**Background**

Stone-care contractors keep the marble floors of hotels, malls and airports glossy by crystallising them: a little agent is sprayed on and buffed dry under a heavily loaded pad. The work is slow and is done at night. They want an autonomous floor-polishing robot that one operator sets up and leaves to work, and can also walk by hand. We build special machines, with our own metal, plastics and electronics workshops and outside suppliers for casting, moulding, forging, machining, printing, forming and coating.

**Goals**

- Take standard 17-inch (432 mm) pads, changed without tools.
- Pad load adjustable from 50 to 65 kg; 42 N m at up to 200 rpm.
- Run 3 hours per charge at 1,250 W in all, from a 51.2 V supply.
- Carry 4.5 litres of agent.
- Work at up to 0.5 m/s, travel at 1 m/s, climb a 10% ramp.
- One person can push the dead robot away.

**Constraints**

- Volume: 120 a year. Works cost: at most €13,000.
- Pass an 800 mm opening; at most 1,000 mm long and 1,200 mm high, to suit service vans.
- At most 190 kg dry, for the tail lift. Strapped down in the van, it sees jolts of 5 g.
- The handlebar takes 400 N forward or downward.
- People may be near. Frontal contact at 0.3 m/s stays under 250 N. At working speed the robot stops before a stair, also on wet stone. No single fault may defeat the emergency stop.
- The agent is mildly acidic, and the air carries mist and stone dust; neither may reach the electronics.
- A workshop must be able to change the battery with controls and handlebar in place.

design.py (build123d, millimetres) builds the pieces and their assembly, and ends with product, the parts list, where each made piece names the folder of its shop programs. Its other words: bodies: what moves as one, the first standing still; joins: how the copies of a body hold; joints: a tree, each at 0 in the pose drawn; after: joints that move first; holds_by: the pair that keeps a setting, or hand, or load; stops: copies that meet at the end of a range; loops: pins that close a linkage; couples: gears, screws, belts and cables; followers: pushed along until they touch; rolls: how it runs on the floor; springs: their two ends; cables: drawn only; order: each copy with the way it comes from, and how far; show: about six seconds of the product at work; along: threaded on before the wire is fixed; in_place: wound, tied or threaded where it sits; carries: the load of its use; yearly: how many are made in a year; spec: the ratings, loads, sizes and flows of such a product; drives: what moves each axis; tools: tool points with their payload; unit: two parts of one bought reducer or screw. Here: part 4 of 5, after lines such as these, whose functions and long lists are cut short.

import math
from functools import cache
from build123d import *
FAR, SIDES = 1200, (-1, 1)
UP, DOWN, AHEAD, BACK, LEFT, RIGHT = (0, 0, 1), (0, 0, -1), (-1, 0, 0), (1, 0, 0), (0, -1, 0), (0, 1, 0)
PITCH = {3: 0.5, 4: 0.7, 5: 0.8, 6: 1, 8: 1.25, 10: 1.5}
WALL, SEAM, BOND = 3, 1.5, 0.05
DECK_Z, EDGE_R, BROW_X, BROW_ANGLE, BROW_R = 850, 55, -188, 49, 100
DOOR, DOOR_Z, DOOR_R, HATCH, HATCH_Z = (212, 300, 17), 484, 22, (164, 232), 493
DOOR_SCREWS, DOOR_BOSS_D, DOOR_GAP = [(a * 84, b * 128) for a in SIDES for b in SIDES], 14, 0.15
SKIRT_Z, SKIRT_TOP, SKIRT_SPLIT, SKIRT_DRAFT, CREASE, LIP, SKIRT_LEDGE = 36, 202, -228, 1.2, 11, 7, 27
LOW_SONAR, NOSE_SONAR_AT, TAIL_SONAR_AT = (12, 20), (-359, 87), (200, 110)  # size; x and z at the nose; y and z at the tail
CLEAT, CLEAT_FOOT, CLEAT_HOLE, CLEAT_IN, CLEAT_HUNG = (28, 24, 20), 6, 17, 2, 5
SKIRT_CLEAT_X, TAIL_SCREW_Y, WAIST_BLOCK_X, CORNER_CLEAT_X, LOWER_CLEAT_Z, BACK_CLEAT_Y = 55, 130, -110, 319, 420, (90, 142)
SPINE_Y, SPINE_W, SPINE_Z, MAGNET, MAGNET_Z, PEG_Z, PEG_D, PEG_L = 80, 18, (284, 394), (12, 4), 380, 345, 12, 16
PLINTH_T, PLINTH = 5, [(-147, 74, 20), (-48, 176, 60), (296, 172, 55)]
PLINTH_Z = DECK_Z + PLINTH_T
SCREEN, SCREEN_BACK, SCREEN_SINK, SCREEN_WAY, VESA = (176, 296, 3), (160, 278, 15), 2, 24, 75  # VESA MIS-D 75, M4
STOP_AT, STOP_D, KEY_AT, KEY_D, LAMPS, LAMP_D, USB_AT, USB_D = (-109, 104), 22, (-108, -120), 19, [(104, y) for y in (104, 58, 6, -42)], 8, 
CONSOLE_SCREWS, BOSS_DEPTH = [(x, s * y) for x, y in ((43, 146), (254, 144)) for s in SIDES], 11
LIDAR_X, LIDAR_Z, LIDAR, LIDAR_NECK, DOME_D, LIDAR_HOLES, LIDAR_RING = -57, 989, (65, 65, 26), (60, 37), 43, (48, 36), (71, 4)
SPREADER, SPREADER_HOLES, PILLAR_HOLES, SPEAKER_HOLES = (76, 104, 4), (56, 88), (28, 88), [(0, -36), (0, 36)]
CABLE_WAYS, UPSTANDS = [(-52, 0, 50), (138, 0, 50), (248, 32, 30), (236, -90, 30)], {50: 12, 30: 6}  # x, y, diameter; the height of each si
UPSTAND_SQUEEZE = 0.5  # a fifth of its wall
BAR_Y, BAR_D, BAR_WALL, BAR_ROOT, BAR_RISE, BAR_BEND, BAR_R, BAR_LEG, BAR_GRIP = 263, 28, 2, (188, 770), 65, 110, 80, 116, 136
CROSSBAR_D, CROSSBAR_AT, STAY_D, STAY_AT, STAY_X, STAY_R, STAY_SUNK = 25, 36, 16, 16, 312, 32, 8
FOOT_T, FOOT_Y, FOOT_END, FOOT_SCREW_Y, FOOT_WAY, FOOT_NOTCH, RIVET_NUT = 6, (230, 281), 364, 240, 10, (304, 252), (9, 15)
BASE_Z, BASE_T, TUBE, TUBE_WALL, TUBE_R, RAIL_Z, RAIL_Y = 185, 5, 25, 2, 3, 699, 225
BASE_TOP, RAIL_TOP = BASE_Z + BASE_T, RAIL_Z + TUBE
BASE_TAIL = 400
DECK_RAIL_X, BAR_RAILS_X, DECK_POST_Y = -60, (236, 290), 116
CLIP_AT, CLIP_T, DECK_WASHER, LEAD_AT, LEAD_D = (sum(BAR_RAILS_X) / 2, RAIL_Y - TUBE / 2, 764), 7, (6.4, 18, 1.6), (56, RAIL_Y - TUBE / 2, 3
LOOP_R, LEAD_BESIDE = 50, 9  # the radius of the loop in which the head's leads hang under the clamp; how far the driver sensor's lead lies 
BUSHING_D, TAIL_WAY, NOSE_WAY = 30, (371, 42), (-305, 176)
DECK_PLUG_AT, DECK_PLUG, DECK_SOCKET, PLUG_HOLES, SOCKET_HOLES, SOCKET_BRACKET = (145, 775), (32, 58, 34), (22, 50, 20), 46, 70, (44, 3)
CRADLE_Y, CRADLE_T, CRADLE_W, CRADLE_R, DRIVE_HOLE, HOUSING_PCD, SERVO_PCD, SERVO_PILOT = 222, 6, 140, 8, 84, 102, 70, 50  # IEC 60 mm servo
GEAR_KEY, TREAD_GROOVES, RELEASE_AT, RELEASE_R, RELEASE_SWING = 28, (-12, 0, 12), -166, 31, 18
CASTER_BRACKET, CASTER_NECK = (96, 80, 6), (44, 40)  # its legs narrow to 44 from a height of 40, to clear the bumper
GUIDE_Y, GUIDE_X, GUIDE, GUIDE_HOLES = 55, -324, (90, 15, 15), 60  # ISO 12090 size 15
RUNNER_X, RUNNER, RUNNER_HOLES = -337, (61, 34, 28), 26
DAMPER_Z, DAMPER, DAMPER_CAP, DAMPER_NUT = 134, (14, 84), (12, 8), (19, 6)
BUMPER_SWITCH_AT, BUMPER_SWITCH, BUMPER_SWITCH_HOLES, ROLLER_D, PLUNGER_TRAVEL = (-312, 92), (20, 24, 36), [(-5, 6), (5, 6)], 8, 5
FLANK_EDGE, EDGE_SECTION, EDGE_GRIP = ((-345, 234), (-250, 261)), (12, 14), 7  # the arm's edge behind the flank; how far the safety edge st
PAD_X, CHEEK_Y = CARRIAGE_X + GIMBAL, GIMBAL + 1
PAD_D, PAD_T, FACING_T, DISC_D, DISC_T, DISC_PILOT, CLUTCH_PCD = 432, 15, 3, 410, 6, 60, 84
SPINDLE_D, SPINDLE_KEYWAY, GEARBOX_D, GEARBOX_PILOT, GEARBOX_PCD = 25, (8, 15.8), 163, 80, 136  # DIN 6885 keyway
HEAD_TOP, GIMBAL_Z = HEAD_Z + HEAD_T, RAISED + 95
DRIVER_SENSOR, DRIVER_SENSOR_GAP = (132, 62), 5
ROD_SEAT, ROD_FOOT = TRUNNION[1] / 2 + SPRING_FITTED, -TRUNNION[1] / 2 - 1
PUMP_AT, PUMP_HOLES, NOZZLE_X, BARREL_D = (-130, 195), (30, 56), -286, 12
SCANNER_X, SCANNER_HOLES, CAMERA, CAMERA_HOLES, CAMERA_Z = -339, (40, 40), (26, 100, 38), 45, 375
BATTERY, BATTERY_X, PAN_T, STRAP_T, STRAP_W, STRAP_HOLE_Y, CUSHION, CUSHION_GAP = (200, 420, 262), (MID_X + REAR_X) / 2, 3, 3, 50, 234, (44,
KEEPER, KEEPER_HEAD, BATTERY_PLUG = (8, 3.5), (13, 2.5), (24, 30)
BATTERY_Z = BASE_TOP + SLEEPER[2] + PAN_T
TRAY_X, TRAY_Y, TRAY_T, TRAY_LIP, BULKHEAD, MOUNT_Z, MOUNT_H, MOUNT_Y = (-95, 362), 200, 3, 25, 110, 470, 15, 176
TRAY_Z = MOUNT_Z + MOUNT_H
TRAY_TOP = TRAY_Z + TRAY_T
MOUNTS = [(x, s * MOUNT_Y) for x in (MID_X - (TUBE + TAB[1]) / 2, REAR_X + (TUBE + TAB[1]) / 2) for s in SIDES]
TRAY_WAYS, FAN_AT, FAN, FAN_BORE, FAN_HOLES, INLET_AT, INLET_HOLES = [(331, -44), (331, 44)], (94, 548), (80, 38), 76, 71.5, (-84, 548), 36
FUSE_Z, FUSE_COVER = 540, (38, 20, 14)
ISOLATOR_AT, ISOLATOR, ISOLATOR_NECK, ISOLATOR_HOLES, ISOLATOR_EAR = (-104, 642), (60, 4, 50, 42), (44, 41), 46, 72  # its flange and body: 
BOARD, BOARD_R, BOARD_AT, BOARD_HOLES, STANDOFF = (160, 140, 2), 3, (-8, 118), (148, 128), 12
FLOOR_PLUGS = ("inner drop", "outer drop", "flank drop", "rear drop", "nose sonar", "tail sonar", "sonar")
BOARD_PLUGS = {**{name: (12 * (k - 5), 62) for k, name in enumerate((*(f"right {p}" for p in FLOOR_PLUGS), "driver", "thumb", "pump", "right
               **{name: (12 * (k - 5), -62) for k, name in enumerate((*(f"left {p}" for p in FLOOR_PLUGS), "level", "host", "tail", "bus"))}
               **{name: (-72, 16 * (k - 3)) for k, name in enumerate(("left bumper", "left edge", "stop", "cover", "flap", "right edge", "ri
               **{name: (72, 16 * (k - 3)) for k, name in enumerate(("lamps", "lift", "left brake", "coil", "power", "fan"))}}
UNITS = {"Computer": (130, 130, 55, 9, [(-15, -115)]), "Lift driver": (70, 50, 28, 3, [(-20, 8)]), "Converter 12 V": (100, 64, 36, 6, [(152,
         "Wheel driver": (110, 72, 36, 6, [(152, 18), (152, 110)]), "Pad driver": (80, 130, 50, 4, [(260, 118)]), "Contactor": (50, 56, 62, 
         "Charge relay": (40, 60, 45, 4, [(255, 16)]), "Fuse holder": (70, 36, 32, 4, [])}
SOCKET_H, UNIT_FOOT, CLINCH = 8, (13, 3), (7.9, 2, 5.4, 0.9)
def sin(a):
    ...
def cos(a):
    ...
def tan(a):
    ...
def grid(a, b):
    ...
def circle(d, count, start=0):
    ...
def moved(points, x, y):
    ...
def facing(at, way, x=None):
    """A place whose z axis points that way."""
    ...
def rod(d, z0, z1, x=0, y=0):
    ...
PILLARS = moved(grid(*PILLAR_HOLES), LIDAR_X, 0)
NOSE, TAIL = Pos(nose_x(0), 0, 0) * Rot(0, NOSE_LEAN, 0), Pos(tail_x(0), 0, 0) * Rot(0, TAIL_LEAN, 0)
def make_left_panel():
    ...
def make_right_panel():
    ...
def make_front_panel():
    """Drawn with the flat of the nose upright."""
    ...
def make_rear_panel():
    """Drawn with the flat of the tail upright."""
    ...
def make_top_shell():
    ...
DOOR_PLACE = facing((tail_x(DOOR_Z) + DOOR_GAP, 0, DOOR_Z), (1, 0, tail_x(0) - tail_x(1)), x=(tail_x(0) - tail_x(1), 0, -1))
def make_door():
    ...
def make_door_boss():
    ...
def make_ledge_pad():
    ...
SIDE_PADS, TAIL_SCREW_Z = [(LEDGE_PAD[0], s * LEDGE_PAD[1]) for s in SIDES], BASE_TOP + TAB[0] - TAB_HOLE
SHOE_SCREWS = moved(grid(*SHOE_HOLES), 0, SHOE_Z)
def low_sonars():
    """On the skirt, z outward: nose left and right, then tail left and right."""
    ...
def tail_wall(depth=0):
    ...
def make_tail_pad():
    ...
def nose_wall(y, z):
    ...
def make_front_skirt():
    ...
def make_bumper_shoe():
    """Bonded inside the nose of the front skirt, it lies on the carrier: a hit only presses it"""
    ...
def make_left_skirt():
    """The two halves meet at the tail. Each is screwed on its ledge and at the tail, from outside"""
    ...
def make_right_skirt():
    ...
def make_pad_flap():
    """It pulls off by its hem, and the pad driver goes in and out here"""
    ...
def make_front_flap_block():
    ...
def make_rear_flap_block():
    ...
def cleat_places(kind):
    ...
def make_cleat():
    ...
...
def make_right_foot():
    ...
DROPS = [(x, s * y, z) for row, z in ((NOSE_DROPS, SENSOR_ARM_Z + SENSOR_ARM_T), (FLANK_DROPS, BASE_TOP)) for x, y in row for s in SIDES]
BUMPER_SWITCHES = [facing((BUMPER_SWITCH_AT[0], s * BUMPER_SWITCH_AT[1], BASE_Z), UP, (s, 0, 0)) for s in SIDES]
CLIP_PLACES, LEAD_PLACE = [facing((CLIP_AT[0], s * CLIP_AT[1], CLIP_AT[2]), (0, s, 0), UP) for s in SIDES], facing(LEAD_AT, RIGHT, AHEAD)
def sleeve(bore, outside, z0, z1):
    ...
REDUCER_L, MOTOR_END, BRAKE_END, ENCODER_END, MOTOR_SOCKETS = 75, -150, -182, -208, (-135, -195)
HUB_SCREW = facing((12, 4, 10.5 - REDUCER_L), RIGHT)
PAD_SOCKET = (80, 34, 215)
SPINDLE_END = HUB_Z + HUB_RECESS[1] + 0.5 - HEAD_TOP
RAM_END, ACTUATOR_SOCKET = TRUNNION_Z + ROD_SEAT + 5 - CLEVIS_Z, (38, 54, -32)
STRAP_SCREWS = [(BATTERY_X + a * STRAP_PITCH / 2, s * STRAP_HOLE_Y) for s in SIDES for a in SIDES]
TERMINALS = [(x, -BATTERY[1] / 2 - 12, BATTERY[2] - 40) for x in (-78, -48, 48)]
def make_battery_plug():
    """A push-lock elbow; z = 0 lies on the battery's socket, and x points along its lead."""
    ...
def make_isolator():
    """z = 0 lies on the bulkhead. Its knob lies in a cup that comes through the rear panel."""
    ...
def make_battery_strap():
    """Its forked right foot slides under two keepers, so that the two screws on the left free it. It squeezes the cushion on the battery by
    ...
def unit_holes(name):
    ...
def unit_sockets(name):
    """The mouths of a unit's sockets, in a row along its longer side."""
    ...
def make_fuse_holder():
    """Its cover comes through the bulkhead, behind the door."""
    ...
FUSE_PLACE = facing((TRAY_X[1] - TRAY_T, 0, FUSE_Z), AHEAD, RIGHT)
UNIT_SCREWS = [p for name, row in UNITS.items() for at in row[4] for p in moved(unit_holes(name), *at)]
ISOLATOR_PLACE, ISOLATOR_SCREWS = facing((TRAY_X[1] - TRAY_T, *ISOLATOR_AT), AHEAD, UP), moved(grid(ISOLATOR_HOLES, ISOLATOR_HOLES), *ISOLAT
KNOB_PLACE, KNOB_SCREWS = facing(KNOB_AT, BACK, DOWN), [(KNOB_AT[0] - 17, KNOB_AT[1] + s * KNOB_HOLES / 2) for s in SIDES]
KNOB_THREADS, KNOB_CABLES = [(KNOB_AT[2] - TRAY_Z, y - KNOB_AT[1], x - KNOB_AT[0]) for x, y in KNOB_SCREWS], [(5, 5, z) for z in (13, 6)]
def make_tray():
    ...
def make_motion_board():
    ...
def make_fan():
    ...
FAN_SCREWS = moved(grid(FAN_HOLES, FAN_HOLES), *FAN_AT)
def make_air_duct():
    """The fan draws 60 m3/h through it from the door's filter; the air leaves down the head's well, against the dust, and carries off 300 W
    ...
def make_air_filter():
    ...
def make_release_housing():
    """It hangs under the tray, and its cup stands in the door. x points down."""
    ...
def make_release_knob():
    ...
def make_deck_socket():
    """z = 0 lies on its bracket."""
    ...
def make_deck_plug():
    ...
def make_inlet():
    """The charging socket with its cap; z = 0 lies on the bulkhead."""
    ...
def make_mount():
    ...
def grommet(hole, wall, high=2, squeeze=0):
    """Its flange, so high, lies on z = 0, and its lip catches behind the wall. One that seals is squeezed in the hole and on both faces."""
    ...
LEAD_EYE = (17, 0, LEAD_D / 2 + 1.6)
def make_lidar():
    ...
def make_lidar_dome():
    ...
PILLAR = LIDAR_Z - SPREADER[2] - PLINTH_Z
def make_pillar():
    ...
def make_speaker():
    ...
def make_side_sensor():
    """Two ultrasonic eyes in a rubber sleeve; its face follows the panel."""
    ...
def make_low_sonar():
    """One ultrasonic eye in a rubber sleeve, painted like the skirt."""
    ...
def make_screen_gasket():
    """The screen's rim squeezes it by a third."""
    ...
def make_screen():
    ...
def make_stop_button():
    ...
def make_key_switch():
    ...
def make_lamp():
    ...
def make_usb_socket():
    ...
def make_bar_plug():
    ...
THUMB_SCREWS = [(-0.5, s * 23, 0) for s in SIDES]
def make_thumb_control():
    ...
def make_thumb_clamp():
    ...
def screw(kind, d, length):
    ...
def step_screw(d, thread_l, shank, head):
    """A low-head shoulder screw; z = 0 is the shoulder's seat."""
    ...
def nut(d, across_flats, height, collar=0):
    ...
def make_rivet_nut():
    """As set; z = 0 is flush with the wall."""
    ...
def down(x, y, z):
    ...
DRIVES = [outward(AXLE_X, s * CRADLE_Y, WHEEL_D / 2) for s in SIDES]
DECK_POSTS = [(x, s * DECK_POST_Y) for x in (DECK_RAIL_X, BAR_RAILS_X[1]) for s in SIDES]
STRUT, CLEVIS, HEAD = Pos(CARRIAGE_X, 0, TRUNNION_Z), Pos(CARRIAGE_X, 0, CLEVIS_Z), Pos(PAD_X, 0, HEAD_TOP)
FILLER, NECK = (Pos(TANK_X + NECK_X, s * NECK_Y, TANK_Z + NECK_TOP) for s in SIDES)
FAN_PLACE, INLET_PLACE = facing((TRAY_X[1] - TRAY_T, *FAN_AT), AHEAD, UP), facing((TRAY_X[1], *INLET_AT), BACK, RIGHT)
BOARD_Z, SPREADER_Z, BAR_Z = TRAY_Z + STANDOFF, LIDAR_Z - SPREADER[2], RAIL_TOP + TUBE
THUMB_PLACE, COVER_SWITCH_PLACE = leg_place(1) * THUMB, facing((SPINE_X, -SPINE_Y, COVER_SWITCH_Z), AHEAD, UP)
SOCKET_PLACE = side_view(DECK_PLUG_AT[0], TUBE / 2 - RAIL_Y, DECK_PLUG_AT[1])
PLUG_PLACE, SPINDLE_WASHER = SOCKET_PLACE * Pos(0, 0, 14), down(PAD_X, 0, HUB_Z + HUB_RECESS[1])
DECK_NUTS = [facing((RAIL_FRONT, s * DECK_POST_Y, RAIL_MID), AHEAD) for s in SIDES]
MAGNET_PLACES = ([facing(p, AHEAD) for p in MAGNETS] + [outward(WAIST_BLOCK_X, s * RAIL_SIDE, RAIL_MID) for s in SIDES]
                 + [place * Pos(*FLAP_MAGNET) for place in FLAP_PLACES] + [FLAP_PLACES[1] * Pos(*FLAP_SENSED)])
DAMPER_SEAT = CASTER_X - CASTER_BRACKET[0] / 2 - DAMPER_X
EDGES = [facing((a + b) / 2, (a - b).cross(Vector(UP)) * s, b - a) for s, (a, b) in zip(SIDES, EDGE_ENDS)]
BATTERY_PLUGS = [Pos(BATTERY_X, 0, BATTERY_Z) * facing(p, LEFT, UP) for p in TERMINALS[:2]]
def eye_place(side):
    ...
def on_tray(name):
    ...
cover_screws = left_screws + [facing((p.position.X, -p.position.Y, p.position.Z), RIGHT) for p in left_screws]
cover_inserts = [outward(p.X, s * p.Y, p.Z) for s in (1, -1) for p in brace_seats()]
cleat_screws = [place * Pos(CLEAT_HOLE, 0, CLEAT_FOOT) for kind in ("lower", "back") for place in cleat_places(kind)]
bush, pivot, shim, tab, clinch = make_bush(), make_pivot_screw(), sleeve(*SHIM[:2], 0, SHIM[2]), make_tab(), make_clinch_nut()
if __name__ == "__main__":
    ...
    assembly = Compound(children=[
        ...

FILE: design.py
        Pos(BATTERY_X, 0, BATTERY_Z) * make_battery_strap(),  # Battery strap-1
        *[Pos(*p, BATTERY_Z + STRAP_T) * screw("cap", 5, 12) for p in STRAP_SCREWS[:2]],  # Strap screw
        *[Pos(*p, BATTERY_Z) * step_screw(5, 10, KEEPER, KEEPER_HEAD) for p in STRAP_SCREWS[2:]],  # Strap keeper
        *[place * make_battery_plug() for place in BATTERY_PLUGS],  # Battery plug
        *[Pos(*p, MOUNT_Z) * make_mount() for p in MOUNTS],  # Tray mount
        Pos(0, 0, TRAY_Z) * make_tray(),  # Tray-1
        *[Pos(*p, TRAY_TOP) * screw("button", 5, 10) for p in MOUNTS],  # Tray screw
        *[Pos(*p, TRAY_TOP) * grommet(BUSHING_D, TRAY_T) for p in TRAY_WAYS],  # Tray bushing
        *on_tray("Computer"),  # Computer
        *on_tray("Lift driver"),  # Lift driver
        *on_tray("Converter 12 V"),  # Converter 12 V
        *on_tray("Converter 24 V"),  # Converter 24 V
        *on_tray("Wheel driver"),  # Wheel driver
        *on_tray("Pad driver"),  # Pad driver
        *on_tray("Contactor"),  # Contactor
        *on_tray("Bus block"),  # Bus block
        *on_tray("Charge relay"),  # Charge relay
        FUSE_PLACE * make_fuse_holder(),  # Fuse holder-1
        *[FUSE_PLACE * down(*p, -TRAY_T) * screw("button", 4, 10) for p in unit_holes("Fuse holder")],  # Holder screw
        ISOLATOR_PLACE * make_isolator(),  # Isolator-1
        *[place * screw("button", 4, 10) for place in [Pos(*p, TRAY_TOP + UNIT_FOOT[1]) for p in UNIT_SCREWS] + [facing((TRAY_X[1] - TRAY_T - ISOLATOR[1], *p), AHEAD) for p in ISOLATOR_SCREWS]],  # Unit screw
        *[place * clinch for place in [down(*p, TRAY_Z) for p in UNIT_SCREWS] + [facing((TRAY_X[1], *p), BACK) for p in ISOLATOR_SCREWS]],  # Clinch nut
        *[Pos(*p, TRAY_Z) * sleeve(3, 4.2, 0, STANDOFF) for p in moved(grid(*BOARD_HOLES), *BOARD_AT)],  # Standoff
        Pos(*BOARD_AT, BOARD_Z) * make_motion_board(),  # Motion board-1
        *[Pos(*p, BOARD_Z + BOARD[2]) * screw("button", 3, 8) for p in moved(grid(*BOARD_HOLES), *BOARD_AT)],  # Board screw
        FAN_PLACE * make_fan(),  # Fan-1
        *[facing((TRAY_X[1] - TRAY_T - FAN[1], *p), AHEAD) * screw("cap", 4, 50) for p in FAN_SCREWS],  # Fan screw
        Pos() * make_air_duct(),  # Air duct-1
        *[facing((TRAY_X[1], *p), AHEAD) * sleeve(4, 5, -6, 0) for p in FAN_SCREWS],  # Duct insert
        Pos() * make_air_filter(),  # Air filter-1
        KNOB_PLACE * make_release_housing(),  # Release housing-1
        KNOB_PLACE * make_release_knob(),  # Release knob-1
        *[Pos(*p, TRAY_TOP) * screw("button", 4, 10) for p in KNOB_SCREWS],  # Release screw
        INLET_PLACE * make_inlet(),  # Charging socket-1
        *[INLET_PLACE * down(s * INLET_HOLES / 2, 0, -TRAY_T) * screw("button", 4, 10) for s in SIDES],  # Socket screw

        Pos() * make_left_skirt(),  # Left skirt-1
        Pos() * make_right_skirt(),  # Right skirt-1
        Pos() * make_front_skirt(),  # Front skirt-1
        *[Pos(*p, BASE_TOP) * make_ledge_pad() for p in SIDE_PADS],  # Ledge pad
        Pos() * make_bumper_shoe(),  # Bumper shoe-1
        Pos() * make_pad_flap(),  # Pad flap-1
        Pos() * make_front_flap_block(),  # Front flap block-1
        Pos() * make_rear_flap_block(),  # Rear flap block-1
        *[facing((BASE_TAIL, s * TAIL_SCREW_Y, TAIL_SCREW_Z), BACK) * make_tail_pad() for s in SIDES],  # Tail pad
        *[place * make_skirt_cleat() for place in cleat_places("skirt")],  # Skirt cleat
        *[place * make_low_sonar() for place in low_sonars()],  # Low sonar
        *[Pos(*p, SKIRT_TOP) * screw("button", 4, 16) for p in SIDE_PADS],  # Skirt screw
        *[facing((tail_wall() + 0.1, s * TAIL_SCREW_Y, TAIL_SCREW_Z), BACK) * screw("button", 5, 12) for s in SIDES],  # Tail screw
        *[facing((nose_wall(*p) - 0.15, *p), AHEAD) * screw("button", 5, 30) for p in SHOE_SCREWS],  # Shoe screw
        Pos() * make_left_panel(),  # Left panel-1
        Pos() * make_right_panel(),  # Right panel-1
        TAIL * make_rear_panel(),  # Rear panel-1
        NOSE * make_front_panel(),  # Front panel-1
        *[place * make_cleat() for place in cleat_places("back")],  # Cleat
        *[place * make_lower_cleat() for place in cleat_places("lower")],  # Lower cleat
        Pos() * make_left_brace(),  # Left brace-1
        Pos() * make_right_brace(),  # Right brace-1
        *[place * screw("cap", 5, 12) for place in cleat_screws + [Pos(x, s * y, RAIL_Z + CLEAT_FOOT) for s in SIDES for x, y in BRACE_TABS]],  # Cleat screw
        *[place * sleeve(4, 5, -6, 0) for place in cover_inserts],  # Brace insert
        *[eye_place(s) * make_side_sensor() for s in SIDES],  # Side sensor
        *[Pos(SPINE_X, s * SPINE_Y, 0) * make_spine() for s in SIDES],  # Spine
        *[Pos(0, s * SPINE_Y, 0) * make_brow_block() for s in SIDES],  # Brow block
        Pos() * make_left_waist_block(),  # Left waist block-1
        Pos() * make_right_waist_block(),  # Right waist block-1
        *[place * rod(MAGNET[0], 0, MAGNET[1]) for place in MAGNET_PLACES],  # Magnet
        *[DOOR_PLACE * Pos(*p) * make_door_boss() for p in DOOR_SCREWS],  # Door boss
        *[DOOR_PLACE * Pos(*p, DOOR[2] - WALL) * sleeve(4, 5, -6, 0) for p in DOOR_SCREWS],  # Door insert
        DOOR_PLACE * make_door(),  # Door-1
        *[DOOR_PLACE * Pos(*p, DOOR[2]) * screw("button", 4, 10) for p in DOOR_SCREWS],  # Door screw

        Pos() * make_top_shell(),  # Top shell-1
        *[Pos(*p, BAR_Z) * make_deck_post() for p in DECK_POSTS],  # Deck post
        *[Pos(0, s * DECK_POST_Y, 0) * make_brow_clip() for s in SIDES],  # Brow clip
        *[place * Pos(0, 0, CLIP_T) * sleeve(*DECK_WASHER[:2], 0, DECK_WASHER[2]) for place in DECK_NUTS],  # Deck washer
        *[place * Pos(0, 0, CLIP_T + DECK_WASHER[2]) * screw("cap", 6, 25) for place in DECK_NUTS],  # Deck screw
        SOCKET_PLACE * make_deck_socket(),  # Deck socket-1
        *[SOCKET_PLACE * Pos(0, s * SOCKET_HOLES / 2, 4) * screw("button", 4, 8) for s in SIDES],  # Deck socket screw
        PLUG_PLACE * make_deck_plug(),  # Deck plug-1
        *[PLUG_PLACE * Pos(0, s * PLUG_HOLES / 2, DECK_PLUG[2]) * screw("cap", 4, 40) for s in SIDES],  # Deck plug screw
        Pos() * make_left_deck_clip(),  # Left deck clip-1
        Pos() * make_right_deck_clip(),  # Right deck clip-1
        *[place * Pos(0, 0, CLIP_T) * screw("cap", 5, 12) for place in CLIP_PLACES],  # Clip screw
        Pos(0, 0, DECK_Z) * make_plinth(),  # Plinth-1
        *[Pos(x, y, PLINTH_Z) * grommet(d, PLINTH_T + WALL, UPSTANDS[d], UPSTAND_SQUEEZE) for x, y, d in CABLE_WAYS[:2]],  # Large upstand
        *[Pos(x, y, PLINTH_Z) * grommet(d, PLINTH_T + WALL, UPSTANDS[d], UPSTAND_SQUEEZE) for x, y, d in CABLE_WAYS[2:]],  # Small upstand
        Pos(0, 0, PLINTH_Z) * make_console_gasket(),  # Console gasket-1
        Pos() * make_console(),  # Console-1
        DESK * make_screen_tub(),  # Screen tub-1
        *[Pos(*p, PLINTH_Z) * make_long_post() for p in CONSOLE_SCREWS[:2]],  # Long post
        *[Pos(*p, PLINTH_Z) * make_short_post() for p in CONSOLE_SCREWS[2:]],  # Short post
        Pos() * make_turret(),  # Turret-1
        *[Pos(*p, LIDAR_Z) * make_turret_boss() for p in TURRET_BOSSES],  # Turret boss
        *[down(*p, PLINTH_Z) * sleeve(4, 5, -6, 0) for p in CONSOLE_SCREWS],  # Console insert
        *[Pos(*p, PLINTH_Z) * make_pillar() for p in PILLARS],  # Pillar
        *[down(*p, DECK_Z - WALL) * screw("button", 4, 16) for p in CONSOLE_SCREWS + PILLARS],  # Console screw
        DESK * make_screen(),  # Screen-1
        DESK * make_screen_gasket(),  # Screen gasket-1
        *[DESK * down(*p, SCREEN_FLOOR - WALL) * screw("button", 4, 10) for p in grid(VESA, VESA)],  # Screen screw
        DESK * Pos(*STOP_AT, 2 * BOND) * make_stop_button(),  # Stop button-1
        DESK * Pos(*STOP_AT, 2 * BOND) * sleeve(STOP_D + 0.3, 28, 0, 5),  # Stop collar-1
        DESK * down(*STOP_AT, -WALL) * nut(STOP_D, 26, 5),  # Stop nut-1
        DESK * Pos(*KEY_AT, 2 * BOND) * make_key_switch(),  # Key switch-1
        DESK * down(*KEY_AT, -WALL) * nut(KEY_D, 22, 4),  # Key nut-1
        *[DESK * Pos(*p) * make_lamp() for p in LAMPS],  # Lamp
        DESK * Pos(*USB_AT) * make_usb_socket(),  # USB socket-1
        Pos(LIDAR_X, 0, SPREADER_Z) * make_spreader(),  # Heat spreader-1
        Pos(LIDAR_X, 0, LIDAR_Z) * make_lidar(),  # Lidar-1
        Pos(LIDAR_X, 0, LIDAR_Z + LIDAR_NECK[1]) * make_lidar_dome(),  # Lidar dome-1
        Pos(LIDAR_X, 0, TURRET_TOP + 2 * BOND) * make_lidar_ring(),  # Lidar ring-1
        *[down(*p, SPREADER_Z) * screw("button", 3, 8) for p in moved(grid(*LIDAR_HOLES), LIDAR_X, 0)],  # Lidar screw
        down(LIDAR_X, 0, SPREADER_Z) * make_speaker(),  # Speaker-1
        *[down(*p, SPREADER_Z - 2) * screw("button", 3, 6) for p in moved(SPEAKER_HOLES, LIDAR_X, 0)],  # Speaker screw
        *[down(*p, SPREADER_Z) * screw("tapping", 4.2, 13) for p in TURRET_BOSSES],  # Spreader screw

        *[leg_place(s) * make_bar_arm() for s in SIDES],  # Bar arm
        leg_place(0) * facing(GRIP_END - GRIP_WAY * CROSSBAR_AT, GRIP_WAY, RIGHT) * make_crossbar(),  # Crossbar-1
        *[facing((STAY_X, s * BAR_Y, STAY_Z), BACK, UP) * make_stay() for s in SIDES],  # Stay
        Pos(0, 0, BAR_Z) * make_left_foot(),  # Left foot-1
        Pos(0, 0, BAR_Z) * make_right_foot(),  # Right foot-1
        leg_place(1) * down(0, 0, -FOOT_T) * grommet(FOOT_WAY, FOOT_T),  # Foot bushing-1
        *[place * make_rivet_nut() for place in [Pos(x, s * FOOT_SCREW_Y, BAR_Z) for x in BAR_RAILS_X for s in SIDES] + DECK_NUTS],  # Rivet nut
        *[Pos(x, s * FOOT_SCREW_Y, BAR_Z + FOOT_T) * screw("cap", 6, 25) for x in BAR_RAILS_X for s in SIDES],  # Foot screw
        *[leg_place(s) * facing(GRIP_END, GRIP_WAY) * make_bar_plug() for s in SIDES],  # Bar plug
        THUMB_PLACE * make_thumb_control(),  # Thumb control-1
        THUMB_PLACE * make_thumb_clamp(),  # Thumb clamp-1
        *[THUMB_PLACE * facing((-6, y, z), AHEAD) * screw("cap", 4, 14) for _, y, z in THUMB_SCREWS],  # Thumb screw
        Pos() * make_left_collar(),  # Left collar-1
        Pos() * make_right_collar(),  # Right collar-1
        Pos() * make_left_shoulder(),  # Left shoulder-1
        Pos() * make_right_shoulder(),  # Right shoulder-1
        *[place * screw("button", 4, 10) for place in cover_screws],  # Cover screw
    ])


# ---- The product

def n(piece, *numbers):
    return [f"{piece}-{k}" for k in numbers]


def every(piece, count, first=1):
    return n(piece, *range(first, first + count))


def made(material, finish, *names, **more):
    return {name: {"folder": name.lower().replace(" ", "_"), "material": material, "finish": finish, **more} for name in names}


def bought(what, *names, **more):
    return {name: {"bought": what, **more} for name in names}


def thread(d, start, end, male=False, pitch=None):
    return {"male": male, "d": d, "pitch": pitch or PITCH[d], "from": start, "to": end}


def tapped(d, points, z0, z1):
    return [thread(d, (*p, z0), (*p, z1)) for p in points]


def put(copies, way=UP, travel=60, **more):
    return {"put": [copies] if isinstance(copies, str) else copies, "from": tuple(way), "travel": travel, **more}


def lead_in(copies, *path):
    return {"put": [copies] if isinstance(copies, str) else copies, "path": [tuple(p) for p in path]}


def start(copies):
    return {"put": [copies] if isinstance(copies, str) else copies}


def group(name, *steps):
    return {"group": name, "steps": list(steps)}


def joined(how, a, b):
    """Joins one copy to many, or two lists pair by pair."""
    a, b = ([x] if isinstance(x, str) else x for x in (a, b))
    return [[a[k * len(a) // max(len(a), len(b))], b[k * len(b) // max(len(a), len(b))], how] for k in range(max(len(a), len(b)))]


def cable(d, *corners, finish="black rubber", begin=None, via=(), end=None):
    """A lead on the frame through these corners, bent at 3.6 diameters; begin and end are points on moving bodies, and via leads from begin to the first corner."""
    points = [Vector(p) for p in corners]
    ways = [(b - a).normalized() for a, b in zip(points, points[1:])]
    through = [(points[0], ways[0])]
    for p, a, b in zip(points[1:], ways, ways[1:]):
        reach = 3.6 * d * tan(a.get_angle(b) / 2)
        through += [(p - a * reach, a), (p + b * reach, b)]
    through.append((points[-1], ways[-1]))
    return {"d": d, "finish": finish, "through": [begin] * bool(begin) + list(via) + [("frame", tuple(p), tuple(w)) for p, w in through] + [end] * bool(end)}


def socket(name, k, copy=0):
    (x, y), (u, v, z) = UNITS[name][4][copy], unit_sockets(name)[k]
    return (x + u, y + v, TRAY_TOP + z)


def plug(name):
    return (BOARD_AT[0] + BOARD_PLUGS[name][0], BOARD_AT[1] + BOARD_PLUGS[name][1], BOARD_Z + BOARD[2])


def over(z, end):
    """Along at the height z, then down into a socket."""
    return (end[0], end[1], z), end


def fuse_lead(k, z):
    """Out of the fuse holder's back and up to the height z."""
    mouth = at(FUSE_PLACE, *unit_sockets("Fuse holder")[k])
    return mouth, (mouth[0] - 30, mouth[1], FUSE_Z), (mouth[0] - 30, mouth[1], z)


def hop(d, a, b, z, **more):
    return cable(d, a, (a[0], a[1], z), *over(z, b), **more)


def at(place, *point):
    return tuple((place * Pos(*point)).position)


def battery_lead(k, d, z, *end, **more):
    """From one of the battery's two power plugs, or from its CAN socket, up to the height z."""
    x, y, high = at(BATTERY_PLUGS[k], BATTERY_PLUG[1], 0, BATTERY_PLUG[0] / 2) if k < 2 else at(Pos(BATTERY_X, 0, BATTERY_Z), *TERMINALS[k])
    return cable(d, (x, y, high), *([(x, y, z)] if k < 2 else [(x, y - 20, high), (x, y - 20, z)]), *end, **more)


def isolator_lead(side, out):
    """The mouth of one of the isolator's two terminals, and a point so far ahead of it."""
    return [at(ISOLATOR_PLACE, 0, side * 12, ISOLATOR[3] + z) for z in (0, out)]


def motor_lead(side, k, d, y):
    x0, y0, z0 = at(DRIVES[side > 0], 39, 0, MOTOR_SOCKETS[k])
    x1, x2, y, z = TAIL_WAY[0], TRAY_WAYS[0][0] + 4, side * y, 600 - 14 * k
    return cable(d, (x0, y0, z0), (x0 + 16, y0, z0), (x1, y, z0), (x1, y, 416), (x2, y + side, 468), (x2, y + side, z), *over(z, socket("Wheel driver", 1 + k, side > 0)), finish=("orange rubber", "green rubber")[k])


def head_leads():
    """The pad motor's lead hangs in a loop between its gland and the clamp. The driver sensor's lead climbs the gearmotor, and is tied to it from the gland to above the clamp."""
    (x, y, z), (u, v), foot, bend = PAD_GLAND, LEAD, LEAD_AT[2] - 16, 12
    loop = lambda along: ("frame", (along, v - LOOP_R, foot - LOOP_R), RIGHT)
    climb, beside = [("head", (x - LEAD_BESIDE, y + 4, z - bend), UP), ("head", (x - LEAD_BESIDE, y + 4 + bend, z), RIGHT)], u - LEAD_BESIDE
    return [cable(LEAD_D, (u, v, foot), (u, v, 630), *over(630, socket("Pad driver", 1)), finish="orange rubber", begin=("head", PAD_GLAND, RIGHT), via=[loop(u)]),
            cable(3, (beside, v, foot), (beside, v, 542), *over(542, plug("driver")), begin=("head", at(HEAD, *DRIVER_SENSOR, 12), UP), via=[*climb, loop(beside)])]


def release_cable(side, name):
    """A Bowden cable from the knob's drum, down through the base plate to the seat over a brake lever."""
    (x0, y0, z0), (x1, y1, z1), x, y = at(KNOB_PLACE, *KNOB_CABLES[side > 0]), at(DRIVES[side > 0], RELEASE_R, 0, RELEASE_AT), TAIL_WAY[0] - 8, side * TAIL_WAY[1]
    return cable(5, (x0, y0, z0 - 20), (x0, y0, 380 + 14 * side), (x, y, 300), (x, y, 150), *over(150, (x1, y1, z1 + 20)), finish="grey plastic",
                 begin=("release knob", (x0, y0, z0), DOWN), end=(f"{name} brake lever", (x1, y1, z1 + 4), DOWN))


def tail_lead(x, y, high, end, *corners):
    """Up behind the battery and through the tray."""
    return cable(3, *corners, (x, y, 474), (x, y, high), *over(high, end))


def charge_lead(d, u, v, z, end, **more):
    mouth = at(INLET_PLACE, u, v, -16)
    return cable(d, mouth, (mouth[0] - 4 * d - 16, *mouth[1:]), (mouth[0] - 4 * d - 16, mouth[1], z), *over(z, end), **more)


def nose_lead(d, z, high, end, *corners, **more):
    """From its last corner, beside the lift's links, back to the tray and up past its front edge."""
    x, y, last = corners[-1]
    return cable(d, *corners, *[(x, y, z)] * (z != last), (-108, y, z), (-108, y, high), *over(high, end), **more)

def floor_leads(s, name):
    """The four drop sensors and the two low sonars of one side, each to a plug of its own."""
    ends, nose, tail, (x, y) = [plug(f"{name} {p}") for p in FLOOR_PLUGS], low_sonars()[s > 0], low_sonars()[2 + (s > 0)], NOSE_WAY
    inner, outer, flank, rear = ((a, b, z + 12) for a, b, z in DROPS[s > 0::2])
    back, aside, behind = at(nose, 0, 0, -LOW_SONAR[1]), at(nose, 0, 0, -LOW_SONAR[1] - 16), at(tail, 0, 0, -LOW_SONAR[1] - 16)
    return [nose_lead(3, 316, 574, ends[0], (-338, s * 97, 141), (-326, s * 122, 141), (-326, s * 128, 158), (x - 4, s * (y - 6), 158), begin=("bumper", inner, UP)),
            nose_lead(3, 322, 578, ends[1], (-336, s * 200, 152), (x - 5, s * (y + 2), 152), begin=("bumper", outer, UP)),
            cable(3, flank, (*flank[:2], 218), (10, s * 246, 218), (10, s * 246, 566), *over(566, ends[2])),
            tail_lead(325, s * 47, 634, ends[3], rear, (*rear[:2], 225), (370, s * 60, 225), (370, s * 60, 412)),
            nose_lead(3, 310, 570, ends[4], (x + 5, s * 202, 104), (x + 5, s * 202, 140), (x + 5, s * (y - 1), 140), begin=("bumper", back, tuple(Vector(aside) - Vector(back)))),
            tail_lead(325, s * 40, 630, ends[5], at(tail, 0, 0, -LOW_SONAR[1]), behind, *((TAIL_WAY[0] + 8, s * TAIL_WAY[1], z) for z in (130, 250)), (371, s * 28, 330), (371, s * 28, 412))]


def bumper_leads(s, name):
    """One side's bumper switch and safety edge."""
    (x, y), mouth = NOSE_WAY, at(BUMPER_SWITCHES[s > 0], 0, BUMPER_SWITCH[1], -20)
    return [nose_lead(3, 338, 562, plug(f"{name} bumper"), mouth, (mouth[0], s * 140, mouth[2]), (x + 2, s * (y - 7), mouth[2])),
            nose_lead(3, 344, 558, plug(f"{name} edge"), (x + 30, s * 206, 150), (x + 1, s * (y + 4), 150), begin=("bumper", at(EDGES[s > 0], 0, -s * EDGE_SECTION[1] / 2, -2), UP))]


def top_lead(k, d, *corners):
    """From the console or the turret, under the deck to the deck plug."""
    (x, y, z), turn = at(PLUG_PLACE, -DECK_PLUG[0] / 2, 10 * (k % 5 - 2), 9 + 16 * (k // 5)), 80 - 14 * (k // 5)
    return cable(d, *corners, (*corners[-1][:2], z), (turn, -160, z), (turn, y, z), (x, y, z))


def lamp_lead(k, where):
    """Along behind the screen's tub to the lamps' cable way."""
    (x, y, z), (u, v, _) = at(DESK, *where, -12), CABLE_WAYS[2]
    return top_lead(6 + k, 3, (x, y, z), (u + (5 if abs(y - v) > 50 else -4), v + math.copysign(5, y - v), z - 4))


def desk_lead(k, d, where, depth, below, *via):
    return top_lead(k, d, at(DESK, *where, -depth), at(DESK, *where, -below), *via)


def deck_lead(k, d, end, z):
    """From the back of the deck socket down to the tray."""
    x, y, high = at(SOCKET_PLACE, 10 * (k % 2) - 5, 12 * (k // 2) - 18, -DECK_SOCKET[2])
    turn = y + 26 + 10 * (k // 2)
    return cable(d, (x, y, high), (x, turn, high), (x, turn, z), *over(z, end))


def drive_unit(k, out):
    inward, two, four = Vector(out) * -1, 2 * k - 1, 4 * k - 3
    bearing = lambda j: [f"Bearing inner ring-{j}", f"Bearing outer ring-{j}"]
    return [group(f"shaft {k}", start(f"Wheel shaft-{k}"), put(bearing(two), inward, 20), put(bearing(two + 1), out, 60)),
            group(f"drive {k}", start(f"Bearing housing-{k}"), put(f"@shaft {k}", inward, 95), put(f"Shaft seal-{k}", out, 50), put(f"Bearing spring-{k}", inward, 20),
                  put([f"Reducer-{k}", f"Reducer output-{k}", f"Reducer input-{k}"], inward, 40), put(every("Reducer screw", 4, four), inward, 30),
                  put([f"Wheel motor-{k}", f"Wheel motor rotor-{k}", f"Wheel brake-{k}", f"Brake lever-{k}", f"Wheel encoder-{k}"], inward, 40), put(every("Motor screw", 4, four), inward, 30),
                  put(f"Hub screw-{k}", (0, 0, -out[1]), 45)),
            put(f"@drive {k}", out, 340), put(every("Housing screw", 6, 6 * k - 5), out, 30), put(f"Wheel key-{k}", BACK, 15),
            put([f"Wheel-{k}", f"Tyre-{k}"], out, 90), put(f"End washer-{k}", out, 20), put(f"End screw-{k}", out, 30)]


def lift_arm(k):
    links, first = every("Link", 2, 2 * k - 1), 4 * k - 3
    return [group(f"arm {k}", start(f"Link tie-{k}"), put(links[0], LEFT, 20), put(links[1], RIGHT, 20), put(n("Link bush", first, first + 2), RIGHT, 20), put(n("Link bush", first + 1, first + 3), LEFT, 20)),
            lead_in(f"@arm {k}", (170, 0, 0), (0, 520, 0)), put(n("Link shim", first, first + 1), AHEAD, 40), put(f"Link screw-{first}", LEFT, 40), put(f"Link screw-{first + 1}", RIGHT, 40),
            put(f"Link nut-{first}", RIGHT, 15), put(f"Link nut-{first + 1}", LEFT, 15)]


def side_cover(k, name, out):
    out, two = Vector(out), 2 * k - 1
    return [group(f"{name} panel", start(f"{name} panel-1"), put([f"{name} waist block-1", *every("Lower cleat", 2, two), f"{name} brace-1"], -out, 40),
                  put(f"Magnet-{k + 5}", -out, 20), put(every("Brace insert", 2, two), out, 20), put(f"Side sensor-{k}", out, 30)),
            put(f"@{name} panel", out, 160), lead_in(every("Cleat screw", 2, two), (0, 0, -30), out * -18, (0, 0, -155), out * 180), put(every("Cleat screw", 2, two + 8), UP, 16),
            group(f"{name} skirt", start(f"{name} skirt-1"), put(f"Skirt cleat-{k}", -out, 20), put(f"Ledge pad-{k}", DOWN, 20), put(f"Tail pad-{k}", AHEAD, 20), put(f"Low sonar-{k + 2}", BACK, 30)),
            put(f"@{name} skirt", out, 380), put(f"Skirt screw-{k}", UP, 20), put(f"Tail screw-{k}", BACK, 20)]


def tray_unit(name):
    """It comes down through the open bay between the cross rails, and so do its screws."""
    places = UNITS[name][4]
    screws = [k for k, p in enumerate(UNIT_SCREWS, 1) if any(p in moved(unit_holes(name), *place) for place in places)]
    path = (0, 0, 110), ((DECK_RAIL_X + BAR_RAILS_X[0]) / 2 - places[0][0], 0, 0), (0, 0, 220)
    return [lead_in(every(name, len(places)), *path), lead_in(n("Unit screw", *screws), *path)]


def damper_unit(k, out):
    return [group(f"damper {k}", start([f"Damper-{k}", f"Damper rod-{k}"]), put(f"Damper stop-{k}", AHEAD, 45)), put(f"@damper {k}", AHEAD, 100),
            lead_in(f"Damper nut-{k}", (DAMPER[1] - DAMPER_SEAT - CASTER_BRACKET[2] + 2, 0, 0), Vector(out) * 80)]


WHITE, FRAME_COAT, STEEL, ALU, SHEET_ALU, STAINLESS = "#dcdce2 paint", "dark grey paint", "mild steel S235", "aluminium 6061-T6", "aluminium 5052-H32", "stainless steel 304"
CHASSIS_STEEL = "structural steel S355"
REDUCER = "planetary reducer, 60 frame, 25:1, 40 N m rated, 64 peak, square flange"
SERVO = "brushless servo motor 48 V 400 W, 3000 rpm, with encoder and 24 V spring-applied brake with release lever"
GEARMOTOR = "brushless motor 48 V 1 kW with 15:1 helical gears, 200 rpm, Hall sensors, lip seal"
ACTUATOR = "linear actuator 24 V 7 A, 2700 N, stroke 102, self-locking, with keyed non-rotating ram, hand crank, limit switches and potentiometer"
CASTER = "swivel plate castor 80 x 32, ball race, non-marking, 100 kg"
WHEEL = "drive wheel 200 x 50, keyed bore 20, grooved non-marking wet-grip rubber on aluminium"
RELEASE = "rotary Bowden control for two cables, quarter turn, with detent and break contact"
LIMIT = "sealed limit switch 24 V with side roller plunger, positive break"
BALL_GUIDE = "sealed linear ball guide, size 15, stainless, rail 90 tapped M5, 100 N m a runner"
ABSORBER = "self-compensating shock absorber M14 x 1.5, stroke 25, 28 J, 12 N return spring"
UNIT_KINDS = {"Computer": ("fanless sealed navigation computer 12 V 30 W with radio", 1100), "Lift driver": ("potted H-bridge motor driver 24 to 60 V 10 A with enable input", 130),
              "Converter 12 V": ("potted DC-DC converter 48 V to 12 V 100 W with enable input", 380), "Converter 24 V": ("potted DC-DC converter 48 V to 24 V 120 W with enable input", 380),
              "Wheel driver": ("sealed servo driver 48 V 12 A, 30 A peak, CAN, safe torque off", 400), "Pad driver": ("sealed brushless motor driver 48 V 30 A, 60 A peak, CAN, safe torque off", 800),
              "Contactor": ("sealed contactor 48 V 100 A, 24 V coil, with mirror contact and switched precharge", 380), "Charge relay": ("sealed relay 60 V 50 A, 12 V coil, with break contact", 150),
              "Bus block": ("covered two-pole distribution block 100 A with branch fuses of 50, 25, 25 and 10 A", 160), "Fuse holder": ("covered holder for 58 V blade fuses, 60 A main, 40 A charge and 10 A control", 120)}
DESK_UP, LEG_UP, DOOR_OUT = (Vector(at(p, 0, 0, 1)) - p.position for p in (DESK, leg_place(0), DOOR_PLACE))
THUMB_IN, GRIP_OUT, STAY_DOWN = Vector(at(THUMB_PLACE, 1, 0, 0)) - THUMB_PLACE.position, Vector(cos(STAY_BEND), 0, -sin(STAY_BEND)), Vector(-cos(STAY_BEND), 0, -sin(STAY_BEND))
CONSOLE_POSTS = n("Long post", 1, 2) + n("Short post", 1, 2)
CLINCH_NUTS, FLAP_BLOCKS, UPSTAND_COPIES = every("Clinch nut", len(UNIT_SCREWS) + 4), ["Front flap block-1", "Rear flap block-1"], n("Large upstand", 1, 2) + n("Small upstand", 1, 2)
PAD_GLAND = (PAD_X + PAD_SOCKET[0], PAD_SOCKET[1], HEAD_TOP + PAD_SOCKET[2])
BUMPER_FOLLOWERS = {"plunger": "Bumper plunger", "damper": "Damper rod"}
CAP_Z, SHOW_LOAD, LEAD = NECK.position.Z, 24, at(LEAD_PLACE, *LEAD_EYE)[:2]

product = {
    "name": "Autonomous stone-care robot",
    "yearly": 120,
    "pieces": {
        **made("ABS", WHITE, "Top shell", "Left panel", "Right panel", "Front panel", "Rear panel", "Door", "Left skirt", "Right skirt", "Front skirt", "Pad flap", "Plinth", "Console", "Turret"),
        **made("ABS", "white plastic", "Screen tub"),
        **made("PA12", WHITE, "Left shoulder", "Right shoulder", "Left collar", "Right collar"),
        **made("PA12", "white plastic", "Cleat", "Lower cleat", "Skirt cleat", "Left brace", "Right brace", "Spine", "Deck post", "Left deck clip", "Right deck clip", "Ledge pad", "Door boss",
               "Bumper shoe", "Tail pad", "Brow block", "Brow clip", "Air duct", "Pad centre", "Long post", "Short post", "Turret boss",
               "Front flap block", "Rear flap block", "Left waist block", "Right waist block"),
        **made(CHASSIS_STEEL, FRAME_COAT, "Base plate", "Bumper carrier", "Sensor arm"),
        **made(STEEL, FRAME_COAT, "Drive cradle", "Caster bracket", "Tower", "Tank shelf", "Post", "Side rail", "End rail", "Cross rail", "Clevis lug", "Tab",
               "Link", "Link tie", "Cheek", "Yoke", "Ballast", "Battery pan", "Battery strap", "Side guard", "Cross guard", "Front guard", "Socket bracket", "Sleeper", "Flap bracket"),
        **made(STEEL, "black paint", "Bar arm", "Crossbar", "Stay", "Left foot", "Right foot"),
        **made(ALU, "aluminium", "Bearing housing", "Trunnion", "Gimbal ring", "Pad hub", "Pad disc"),
        **made(ALU, "#6c6a72 paint", "Lidar ring"),
        **made(SHEET_ALU, "aluminium", "Tray", "Heat spreader"),
        **made(STAINLESS, "stainless steel", "Head plate", "Head rim", "Head lug", "End washer", "Clutch plate"),
        **made("stainless steel 303", "stainless steel", "Clevis pin"),
        **made("stainless steel 303", "stainless steel", "Spring rod", threads=[thread(8, (0, 0, ROD_FOOT - 2.5), (0, 0, ROD_FOOT - 17), True), thread(10, (0, 0, ROD_SEAT + 8), (0, 0, ROD_SEAT + 21), True)]),
        **made("steel C45", "blackened steel", "Wheel shaft"),
        **made("spring steel", "blackened steel", "Load spring"),
        **made("rubber EPDM", "black rubber", "Splash ring"),
        **made("HDPE", "white plastic", "Tank"),
        **made("FR4", "green plastic", "Motion board"),
        **bought("BEARING 6005", "Bearing inner ring", "Bearing outer ring"),
        **bought("wave spring washer 39 x 46.5, 300 N at 1 high, 3 free", "Bearing spring", material="spring steel", finish="blackened steel", grams=2, flexible=True),
        **bought("lip seal 25 x 42 x 7", "Shaft seal", material="rubber NBR", finish="black rubber", grams=14),
        **bought(REDUCER, "Reducer", finish="blackened steel", grams=650, threads=tapped(5, circle(SERVO_PCD, 4, 45), -REDUCER_L, 15 - REDUCER_L)),
        **bought(REDUCER, "Reducer output", finish="steel", grams=380),
        **bought(REDUCER, "Reducer input", finish="steel", grams=90, threads=[thread(4, at(HUB_SCREW, 0, 0, -4.75), at(HUB_SCREW, 0, 0, -18))]),
        **bought(SERVO, "Wheel motor", finish="black paint", grams=950),
        **bought(SERVO, "Wheel motor rotor", finish="steel", grams=350),
        **bought(SERVO, "Wheel brake", finish="aluminium", grams=400),
        **bought(SERVO, "Brake lever", finish="zinc steel", grams=35),
        **bought(RELEASE, "Release housing", finish="black plastic", grams=140, threads=[thread(4, p, (p[0] + 10, *p[1:])) for p in KNOB_THREADS]),
        **bought(RELEASE, "Release knob", finish="#d8141e plastic", grams=25),
        **bought(SERVO, "Wheel encoder", finish="black plastic", grams=90),
        **bought("parallel key DIN 6885 A 6 x 6 x 32", "Wheel key", finish="steel", grams=9),
        **bought(WHEEL, "Wheel", finish="aluminium", grams=980),
        **bought(WHEEL, "Tyre", finish="grey rubber", grams=520),
        **bought(CASTER, "Caster plate", "Caster fork", finish="zinc steel", grams=250),
        **bought(CASTER, "Caster wheel", finish="grey rubber", grams=170),
        **bought("flanged polymer bush 12 x 14 x 11", "Link bush", "Cheek bush", "Lug bush", "Rod bush", material="acetal (POM)", finish="grey plastic", grams=1),
        **bought("stainless shoulder screw ISO 7379 12 x 16, M10", "Link screw", "Cheek screw", "Lug screw", finish="stainless steel", grams=40, threads=[thread(10, (0, 0, 0), (0, 0, -16), True)]),
        **bought("stainless low-head shoulder screw 8 x 5.5, M6", "Drive lug", finish="stainless steel", grams=6, threads=[thread(6, (0, 0, 0), (0, 0, 1 - DISC_T), True)]),
        **bought("pack of stainless shim rings DIN 988 12 x 18, chosen at assembly", "Link shim", "Cheek shim", "Lug shim", finish="stainless steel", grams=2),
        **bought("stainless low-head shoulder screw 8 x 3.5, M5", "Strap keeper", finish="stainless steel", grams=5, threads=[thread(5, (0, 0, 0), (0, 0, -10), True)]),
        **bought(ACTUATOR, "Actuator", finish="grey paint", grams=1700),
        **bought(ACTUATOR, "Actuator ram", finish="stainless steel", grams=350, threads=tapped(10, [(0, 0)], RAM_END, RAM_END + 20)),
        **bought(GEARMOTOR, "Pad motor", finish="black paint", grams=14400, threads=tapped(8, circle(GEARBOX_PCD, 4, 45), 0, 20)),
        **bought(GEARMOTOR, "Pad spindle", finish="steel", grams=1600, threads=tapped(8, [(0, 0)], SPINDLE_END, SPINDLE_END + 20)),
        **bought("self-adhesive hook facing 410", "Hook facing", material="PA6", finish="black plastic", grams=220),
        **bought("steel-wool crystallising pad 432 (17 inch)", "Pad", material="felt", finish="grey felt", grams=450),
        **bought("stainless band clamp 456 x 12", "Splash band", finish="stainless steel", grams=110, flexible=True),
        **bought("FOOT 10x3", "Buffer"),
        **bought("EPDM bung 41 with suction tube, quick coupling, strainer, vent and plug-in level switch", "Tank cap", material="rubber EPDM", finish="black rubber", grams=60),
        **bought("EPDM bung 41 with pull ring", "Filler cap", material="rubber EPDM", finish="black rubber", grams=30),
        **bought("webbing strap 25 with cam buckle", "Tank strap", material="fabric", finish="black fabric", grams=50, flexible=True),
        **bought("peristaltic dosing pump 24 V 10 W", "Pump", finish="black plastic", grams=320),
        **bought("fan spray nozzle M12 x 1 with check valve", "Nozzle", material="PP", finish="white plastic", grams=12, threads=[thread(BARREL_D, (0, 0, 0), (0, 0, -30), True, 1)]),
        **bought("optical drop sensor M12 x 1, 5 V, background suppression, teach-in range 30 to 300, output low while it sees floor", "Drop sensor", finish="stainless steel", grams=25, threads=[thread(BARREL_D, (0, 0, 0), (0, 0, -24), True, 1)]),
        **bought("sealed inductive sensor M12 x 1, 5 V, range 8 on all metals", "Driver sensor", finish="stainless steel", grams=28, threads=[thread(BARREL_D, (0, 0, 0), (0, 0, -30), True, 1)]),
        **bought("panel nut M12 x 1", "Barrel nut", "Sensor nut", finish="stainless steel", grams=4, threads=[thread(BARREL_D, (0, 0, 0), (0, 0, 4), pitch=1)]),
        **bought("2D lidar scanner 12 V 2 W", "Scanner", finish="black plastic", grams=170, threads=tapped(4, grid(*SCANNER_HOLES), 0, 9)),
        **bought("depth camera, USB 5 V 2 W", "Camera", finish="black plastic", grams=120, threads=tapped(3, [(0, s * CAMERA_HOLES / 2) for s in SIDES], 0, 8)),
        **bought("ultrasonic sensor 5 V in a push-in rubber sleeve", "Side sensor", material="rubber EPDM", finish="black plastic", grams=14),
        **bought("ultrasonic sensor 12 mm, 5 V, in a push-in rubber sleeve", "Low sonar", material="rubber EPDM", finish="#b4b4bc plastic", grams=5),
        **bought(LIMIT, "Bumper switch", finish="black plastic", grams=45, threads=tapped(4, BUMPER_SWITCH_HOLES, 0, -10)),
        **bought(LIMIT, "Bumper plunger", finish="stainless steel", grams=5),
        **bought(BALL_GUIDE, "Guide rail", finish="stainless steel", grams=130, threads=tapped(5, [(s * GUIDE_HOLES / 2, 0) for s in SIDES], 0, -9)),
        **bought(BALL_GUIDE, "Guide runner", finish="stainless steel", grams=180, threads=tapped(4, grid(RUNNER_HOLES, RUNNER_HOLES), -RUNNER[2], 6 - RUNNER[2])),
        **bought(ABSORBER, "Damper", finish="blackened steel", grams=80, threads=[thread(DAMPER[0], (0, 0, 0), (0, 0, DAMPER[1]), True, 1.5)]),
        **bought(ABSORBER, "Damper rod", finish="steel", grams=8),
        **bought("panel nut M14 x 1.5", "Damper nut", finish="zinc steel", grams=7, threads=[thread(DAMPER[0], (0, 0, 0), (0, 0, DAMPER_NUT[1]), pitch=1.5)]),
        **bought("stop collar M14 x 1.5, 15 long", "Damper stop", finish="blackened steel", grams=17, threads=[thread(DAMPER[0], (0, 0, DAMPER_CAP[1]), (0, 0, DAMPER_CAP[1] + DAMPER_SEAT), pitch=1.5)]),
        **bought("push-on safety edge 14 x 12, 100 long, with break contacts, 24 V", "Flank edge", material="rubber EPDM", finish="black rubber", grams=22),
        **bought("magnetic safety switch 24 V 2 A, two contacts", "Cover switch", finish="black plastic", grams=25),
        **bought("360 degree lidar 65 x 65 x 60, 12 V 6.5 W", "Lidar", finish="grey paint", grams=235, threads=tapped(3, grid(*LIDAR_HOLES), 0, 7)),
        **bought("360 degree lidar 65 x 65 x 60, 12 V 6.5 W", "Lidar dome", finish="#14405a plastic", grams=30),
        **bought("hexagon spacer M4 x 130, male and female", "Pillar", material=ALU, finish="aluminium", grams=15, threads=[thread(4, (0, 0, 0), (0, 0, 10)), thread(4, (0, 0, PILLAR), (0, 0, PILLAR + 6), True)]),
        **bought("boxed speaker 8 ohm 3 W", "Speaker", finish="black plastic", grams=35),
        **bought("open-frame touch screen 12.5 inch, 12 V 10 W", "Screen", finish="#141a24 plastic", grams=900, threads=tapped(4, grid(VESA, VESA), SCREEN_FLOOR, SCREEN_FLOOR + 8)),
        **bought("self-adhesive closed-cell foam tape 6 x 1.5", "Screen gasket", material="foam", finish="black rubber", grams=2),
        **bought("self-adhesive closed-cell foam tape 6 x 1.5, light grey", "Console gasket", material="foam", finish="#dcdce2 plastic", grams=3),
        **bought("sealing grommet 50 for a wall of 8, with a collar 12 high", "Large upstand", material="rubber EPDM", finish="black rubber", grams=13),
        **bought("sealing grommet 30 for a wall of 8, with a collar 6 high", "Small upstand", material="rubber EPDM", finish="black rubber", grams=5),
        **bought("keyed 40-way panel socket", "Deck socket", finish="black plastic", grams=50, threads=tapped(4, [(0, s * PLUG_HOLES / 2) for s in SIDES], 4, 14)),
        **bought("keyed 40-way plug with side-entry hood", "Deck plug", finish="grey plastic", grams=70),
        **bought("emergency stop button 22 mm, twist release, two break contacts", "Stop button", finish="#d8141e plastic", grams=45, threads=[thread(STOP_D, (0, 0, 0), (0, 0, -16), True, 1)]),
        **bought("yellow legend collar 22 mm", "Stop collar", finish="#e8c25a plastic", grams=2),
        **bought("panel nut M22 x 1", "Stop nut", finish="black plastic", grams=3, threads=[thread(STOP_D, (0, 0, 0), (0, 0, 5), pitch=1)]),
        **bought("key switch 19 mm with key", "Key switch", finish="chrome", grams=50, threads=[thread(KEY_D, (0, 0, 0), (0, 0, -16), True, 1)]),
        **bought("panel nut M19 x 1", "Key nut", finish="zinc steel", grams=4, threads=[thread(KEY_D, (0, 0, 0), (0, 0, 4), pitch=1)]),
        **bought("snap-in panel lamp 8 mm, LED 3 V with resistor", "Lamp", finish="#5a3a44 plastic", grams=2),
        **bought("snap-in USB panel socket", "USB socket", finish="black plastic", grams=8),
        **bought("thumb speed control, Hall sensor 3.3 V, with spring return and a separate hold-to-run contact", "Thumb control", finish="black plastic", grams=55, threads=[thread(4, (0.5, y, z), (9, y, z)) for _, y, z in THUMB_SCREWS]),
        **bought("handlebar clamp cap 28", "Thumb clamp", finish="black plastic", grams=10),
        **bought("ribbed tube plug 28", "Bar plug", material="rubber EPDM", finish="black rubber", grams=6),
        **bought("lithium iron phosphate battery 51.2 V 86 Ah with protection board, 100 A fuse, thermistor, CAN and touch-proof sockets", "Battery", finish="#24406e paint", grams=40000),
        **bought("keyed push-lock battery plug 8 mm, 120 A, touch-proof elbow", "Battery plug", finish="#e06a1e plastic", grams=35),
        **bought("rotary battery isolator 60 V 150 A, lockable", "Isolator", finish="#d8141e plastic", grams=190),
        **bought("self-adhesive foam rubber strip 44 x 6", "Battery cushion", material="foam", finish="black rubber", grams=15),
        **{name: {"bought": kind, "finish": "black paint", "grams": grams, "threads": [] if UNITS[name][4] else tapped(4, unit_holes(name), 0, 10)} for name, (kind, grams) in UNIT_KINDS.items()},
        **bought("fan 80 x 38, 24 V 9 W", "Fan", finish="black plastic", grams=170),
        **bought("washable filter foam 12 thick, 30 ppi", "Air filter", material="foam", finish="black rubber", grams=4),
        **bought("touch-proof charging socket 58 V 30 A with pilot contacts and cap", "Charging socket", finish="black plastic", grams=70, threads=tapped(4, [(s * INLET_HOLES / 2, 0) for s in SIDES], 0, 8)),
        **bought("anti-vibration mount 16 x 15, M5 male and female", "Tray mount", finish="black rubber", grams=10, threads=[thread(5, (0, 0, 0), (0, 0, -8), True), thread(5, (0, 0, MOUNT_H), (0, 0, MOUNT_H - 9))]),
        **bought("grommet 30 for a wall of 5", "Cable bushing", material="rubber EPDM", finish="black rubber", grams=3),
        **bought("grommet 30 for a wall of 3", "Tray bushing", material="rubber EPDM", finish="black rubber", grams=3),
        **bought("grommet 10 for a wall of 6", "Foot bushing", material="rubber EPDM", finish="black rubber", grams=1),
        **bought("cushioned P-clip 10 for M5", "Lead clamp", finish="stainless steel", grams=5),
        **bought("MAGNET 12x4", "Magnet"),
        **bought("STANDOFF M3x12", "Standoff"),
        **bought("INSERT M4x6", "Duct insert", "Brace insert", "Door insert", "Console insert"),
        **bought("DIN6799 8", "Clevis clip"),
        **bought("heavy washer DIN 7349 M8, 8.4 x 21 x 4", "Rod washer", finish="stainless steel", grams=9),
        **bought("ISO7040 M8", "Rod nut"),
        **bought("ISO4035 M10", "Link nut", finish="stainless steel"),
        **bought("CLINCH M4", "Clinch nut"),
        **bought("ISO4762 M3x30", "Rear camera screw"),
        **bought("ISO4762 M4x8", "Runner screw", finish="stainless steel"),
        **bought("ISO4762 M4x10", "Pump screw"),
        **bought("ISO4762 M4x12", "Scanner screw"),
        **bought("ISO4762 M4x14", "Thumb screw", "Hub screw", finish="blackened steel"),
        **bought("ISO4762 M4x40", "Deck plug screw"),
        **bought("ISO4762 M4x50", "Fan screw"),
        **bought("ISO4762 M5x12", "Cleat screw", "Clip screw", "Strap screw"),
        **bought("ISO4762 M5x20", "Reducer screw", "Motor screw"),
        **bought("ISO4762 M6x10", "Caster screw", finish="stainless steel"),
        **bought("ISO4762 M6x16", "Housing screw", finish="stainless steel"),
        **bought("large washer ISO 7093 M6, 6.4 x 18 x 1.6", "Deck washer", finish="zinc steel", grams=3),
        **bought("ISO4762 M6x25", "Foot screw", "Deck screw"),
        **bought("flush blind rivet nut M6", "Rivet nut", finish="zinc steel", grams=4, threads=tapped(6, [(0, 0)], -6, -RIVET_NUT[1])),
        **bought("ISO4762 M8x20", "End screw", "Gearbox screw", "Ballast screw", finish="stainless steel"),
        **bought("ISO7380 M3x6", "Speaker screw"),
        **bought("ISO7380 M3x8", "Board screw", "Lidar screw", "Front camera screw"),
        **bought("ISO7380 M4x8", "Guard screw", "Deck socket screw"),
        **bought("ISO7380 M4x10", "Unit screw", "Holder screw", "Socket screw", "Door screw", "Cover screw", "Screen screw", "Release screw"),
        **bought("ISO7380 M4x12", "Bumper switch screw"),
        **bought("ISO7380 M4x16", "Console screw", "Cover switch screw"),
        **bought("ISO7380 M4x16", "Skirt screw", finish="stainless steel"),
        **bought("ISO7380 M5x8", "Clamp screw", finish="stainless steel"),
        **bought("ISO7380 M5x10", "Tray screw"),
        **bought("ISO7380 M5x12", "Front guard screw", "Tail screw", "Rail screw", finish="stainless steel"),
        **bought("ISO7380 M5x30", "Shoe screw", finish="stainless steel"),
        **bought("ISO7380 M8x20", "Spindle screw", finish="stainless steel"),
        **bought("ISO10642 M4x10", "Centre screw", finish="stainless steel"),
        **bought("ISO10642 M6x16", "Disc screw", finish="stainless steel"),
        **bought("TAPPING 4.2x13", "Spreader screw"),
    },
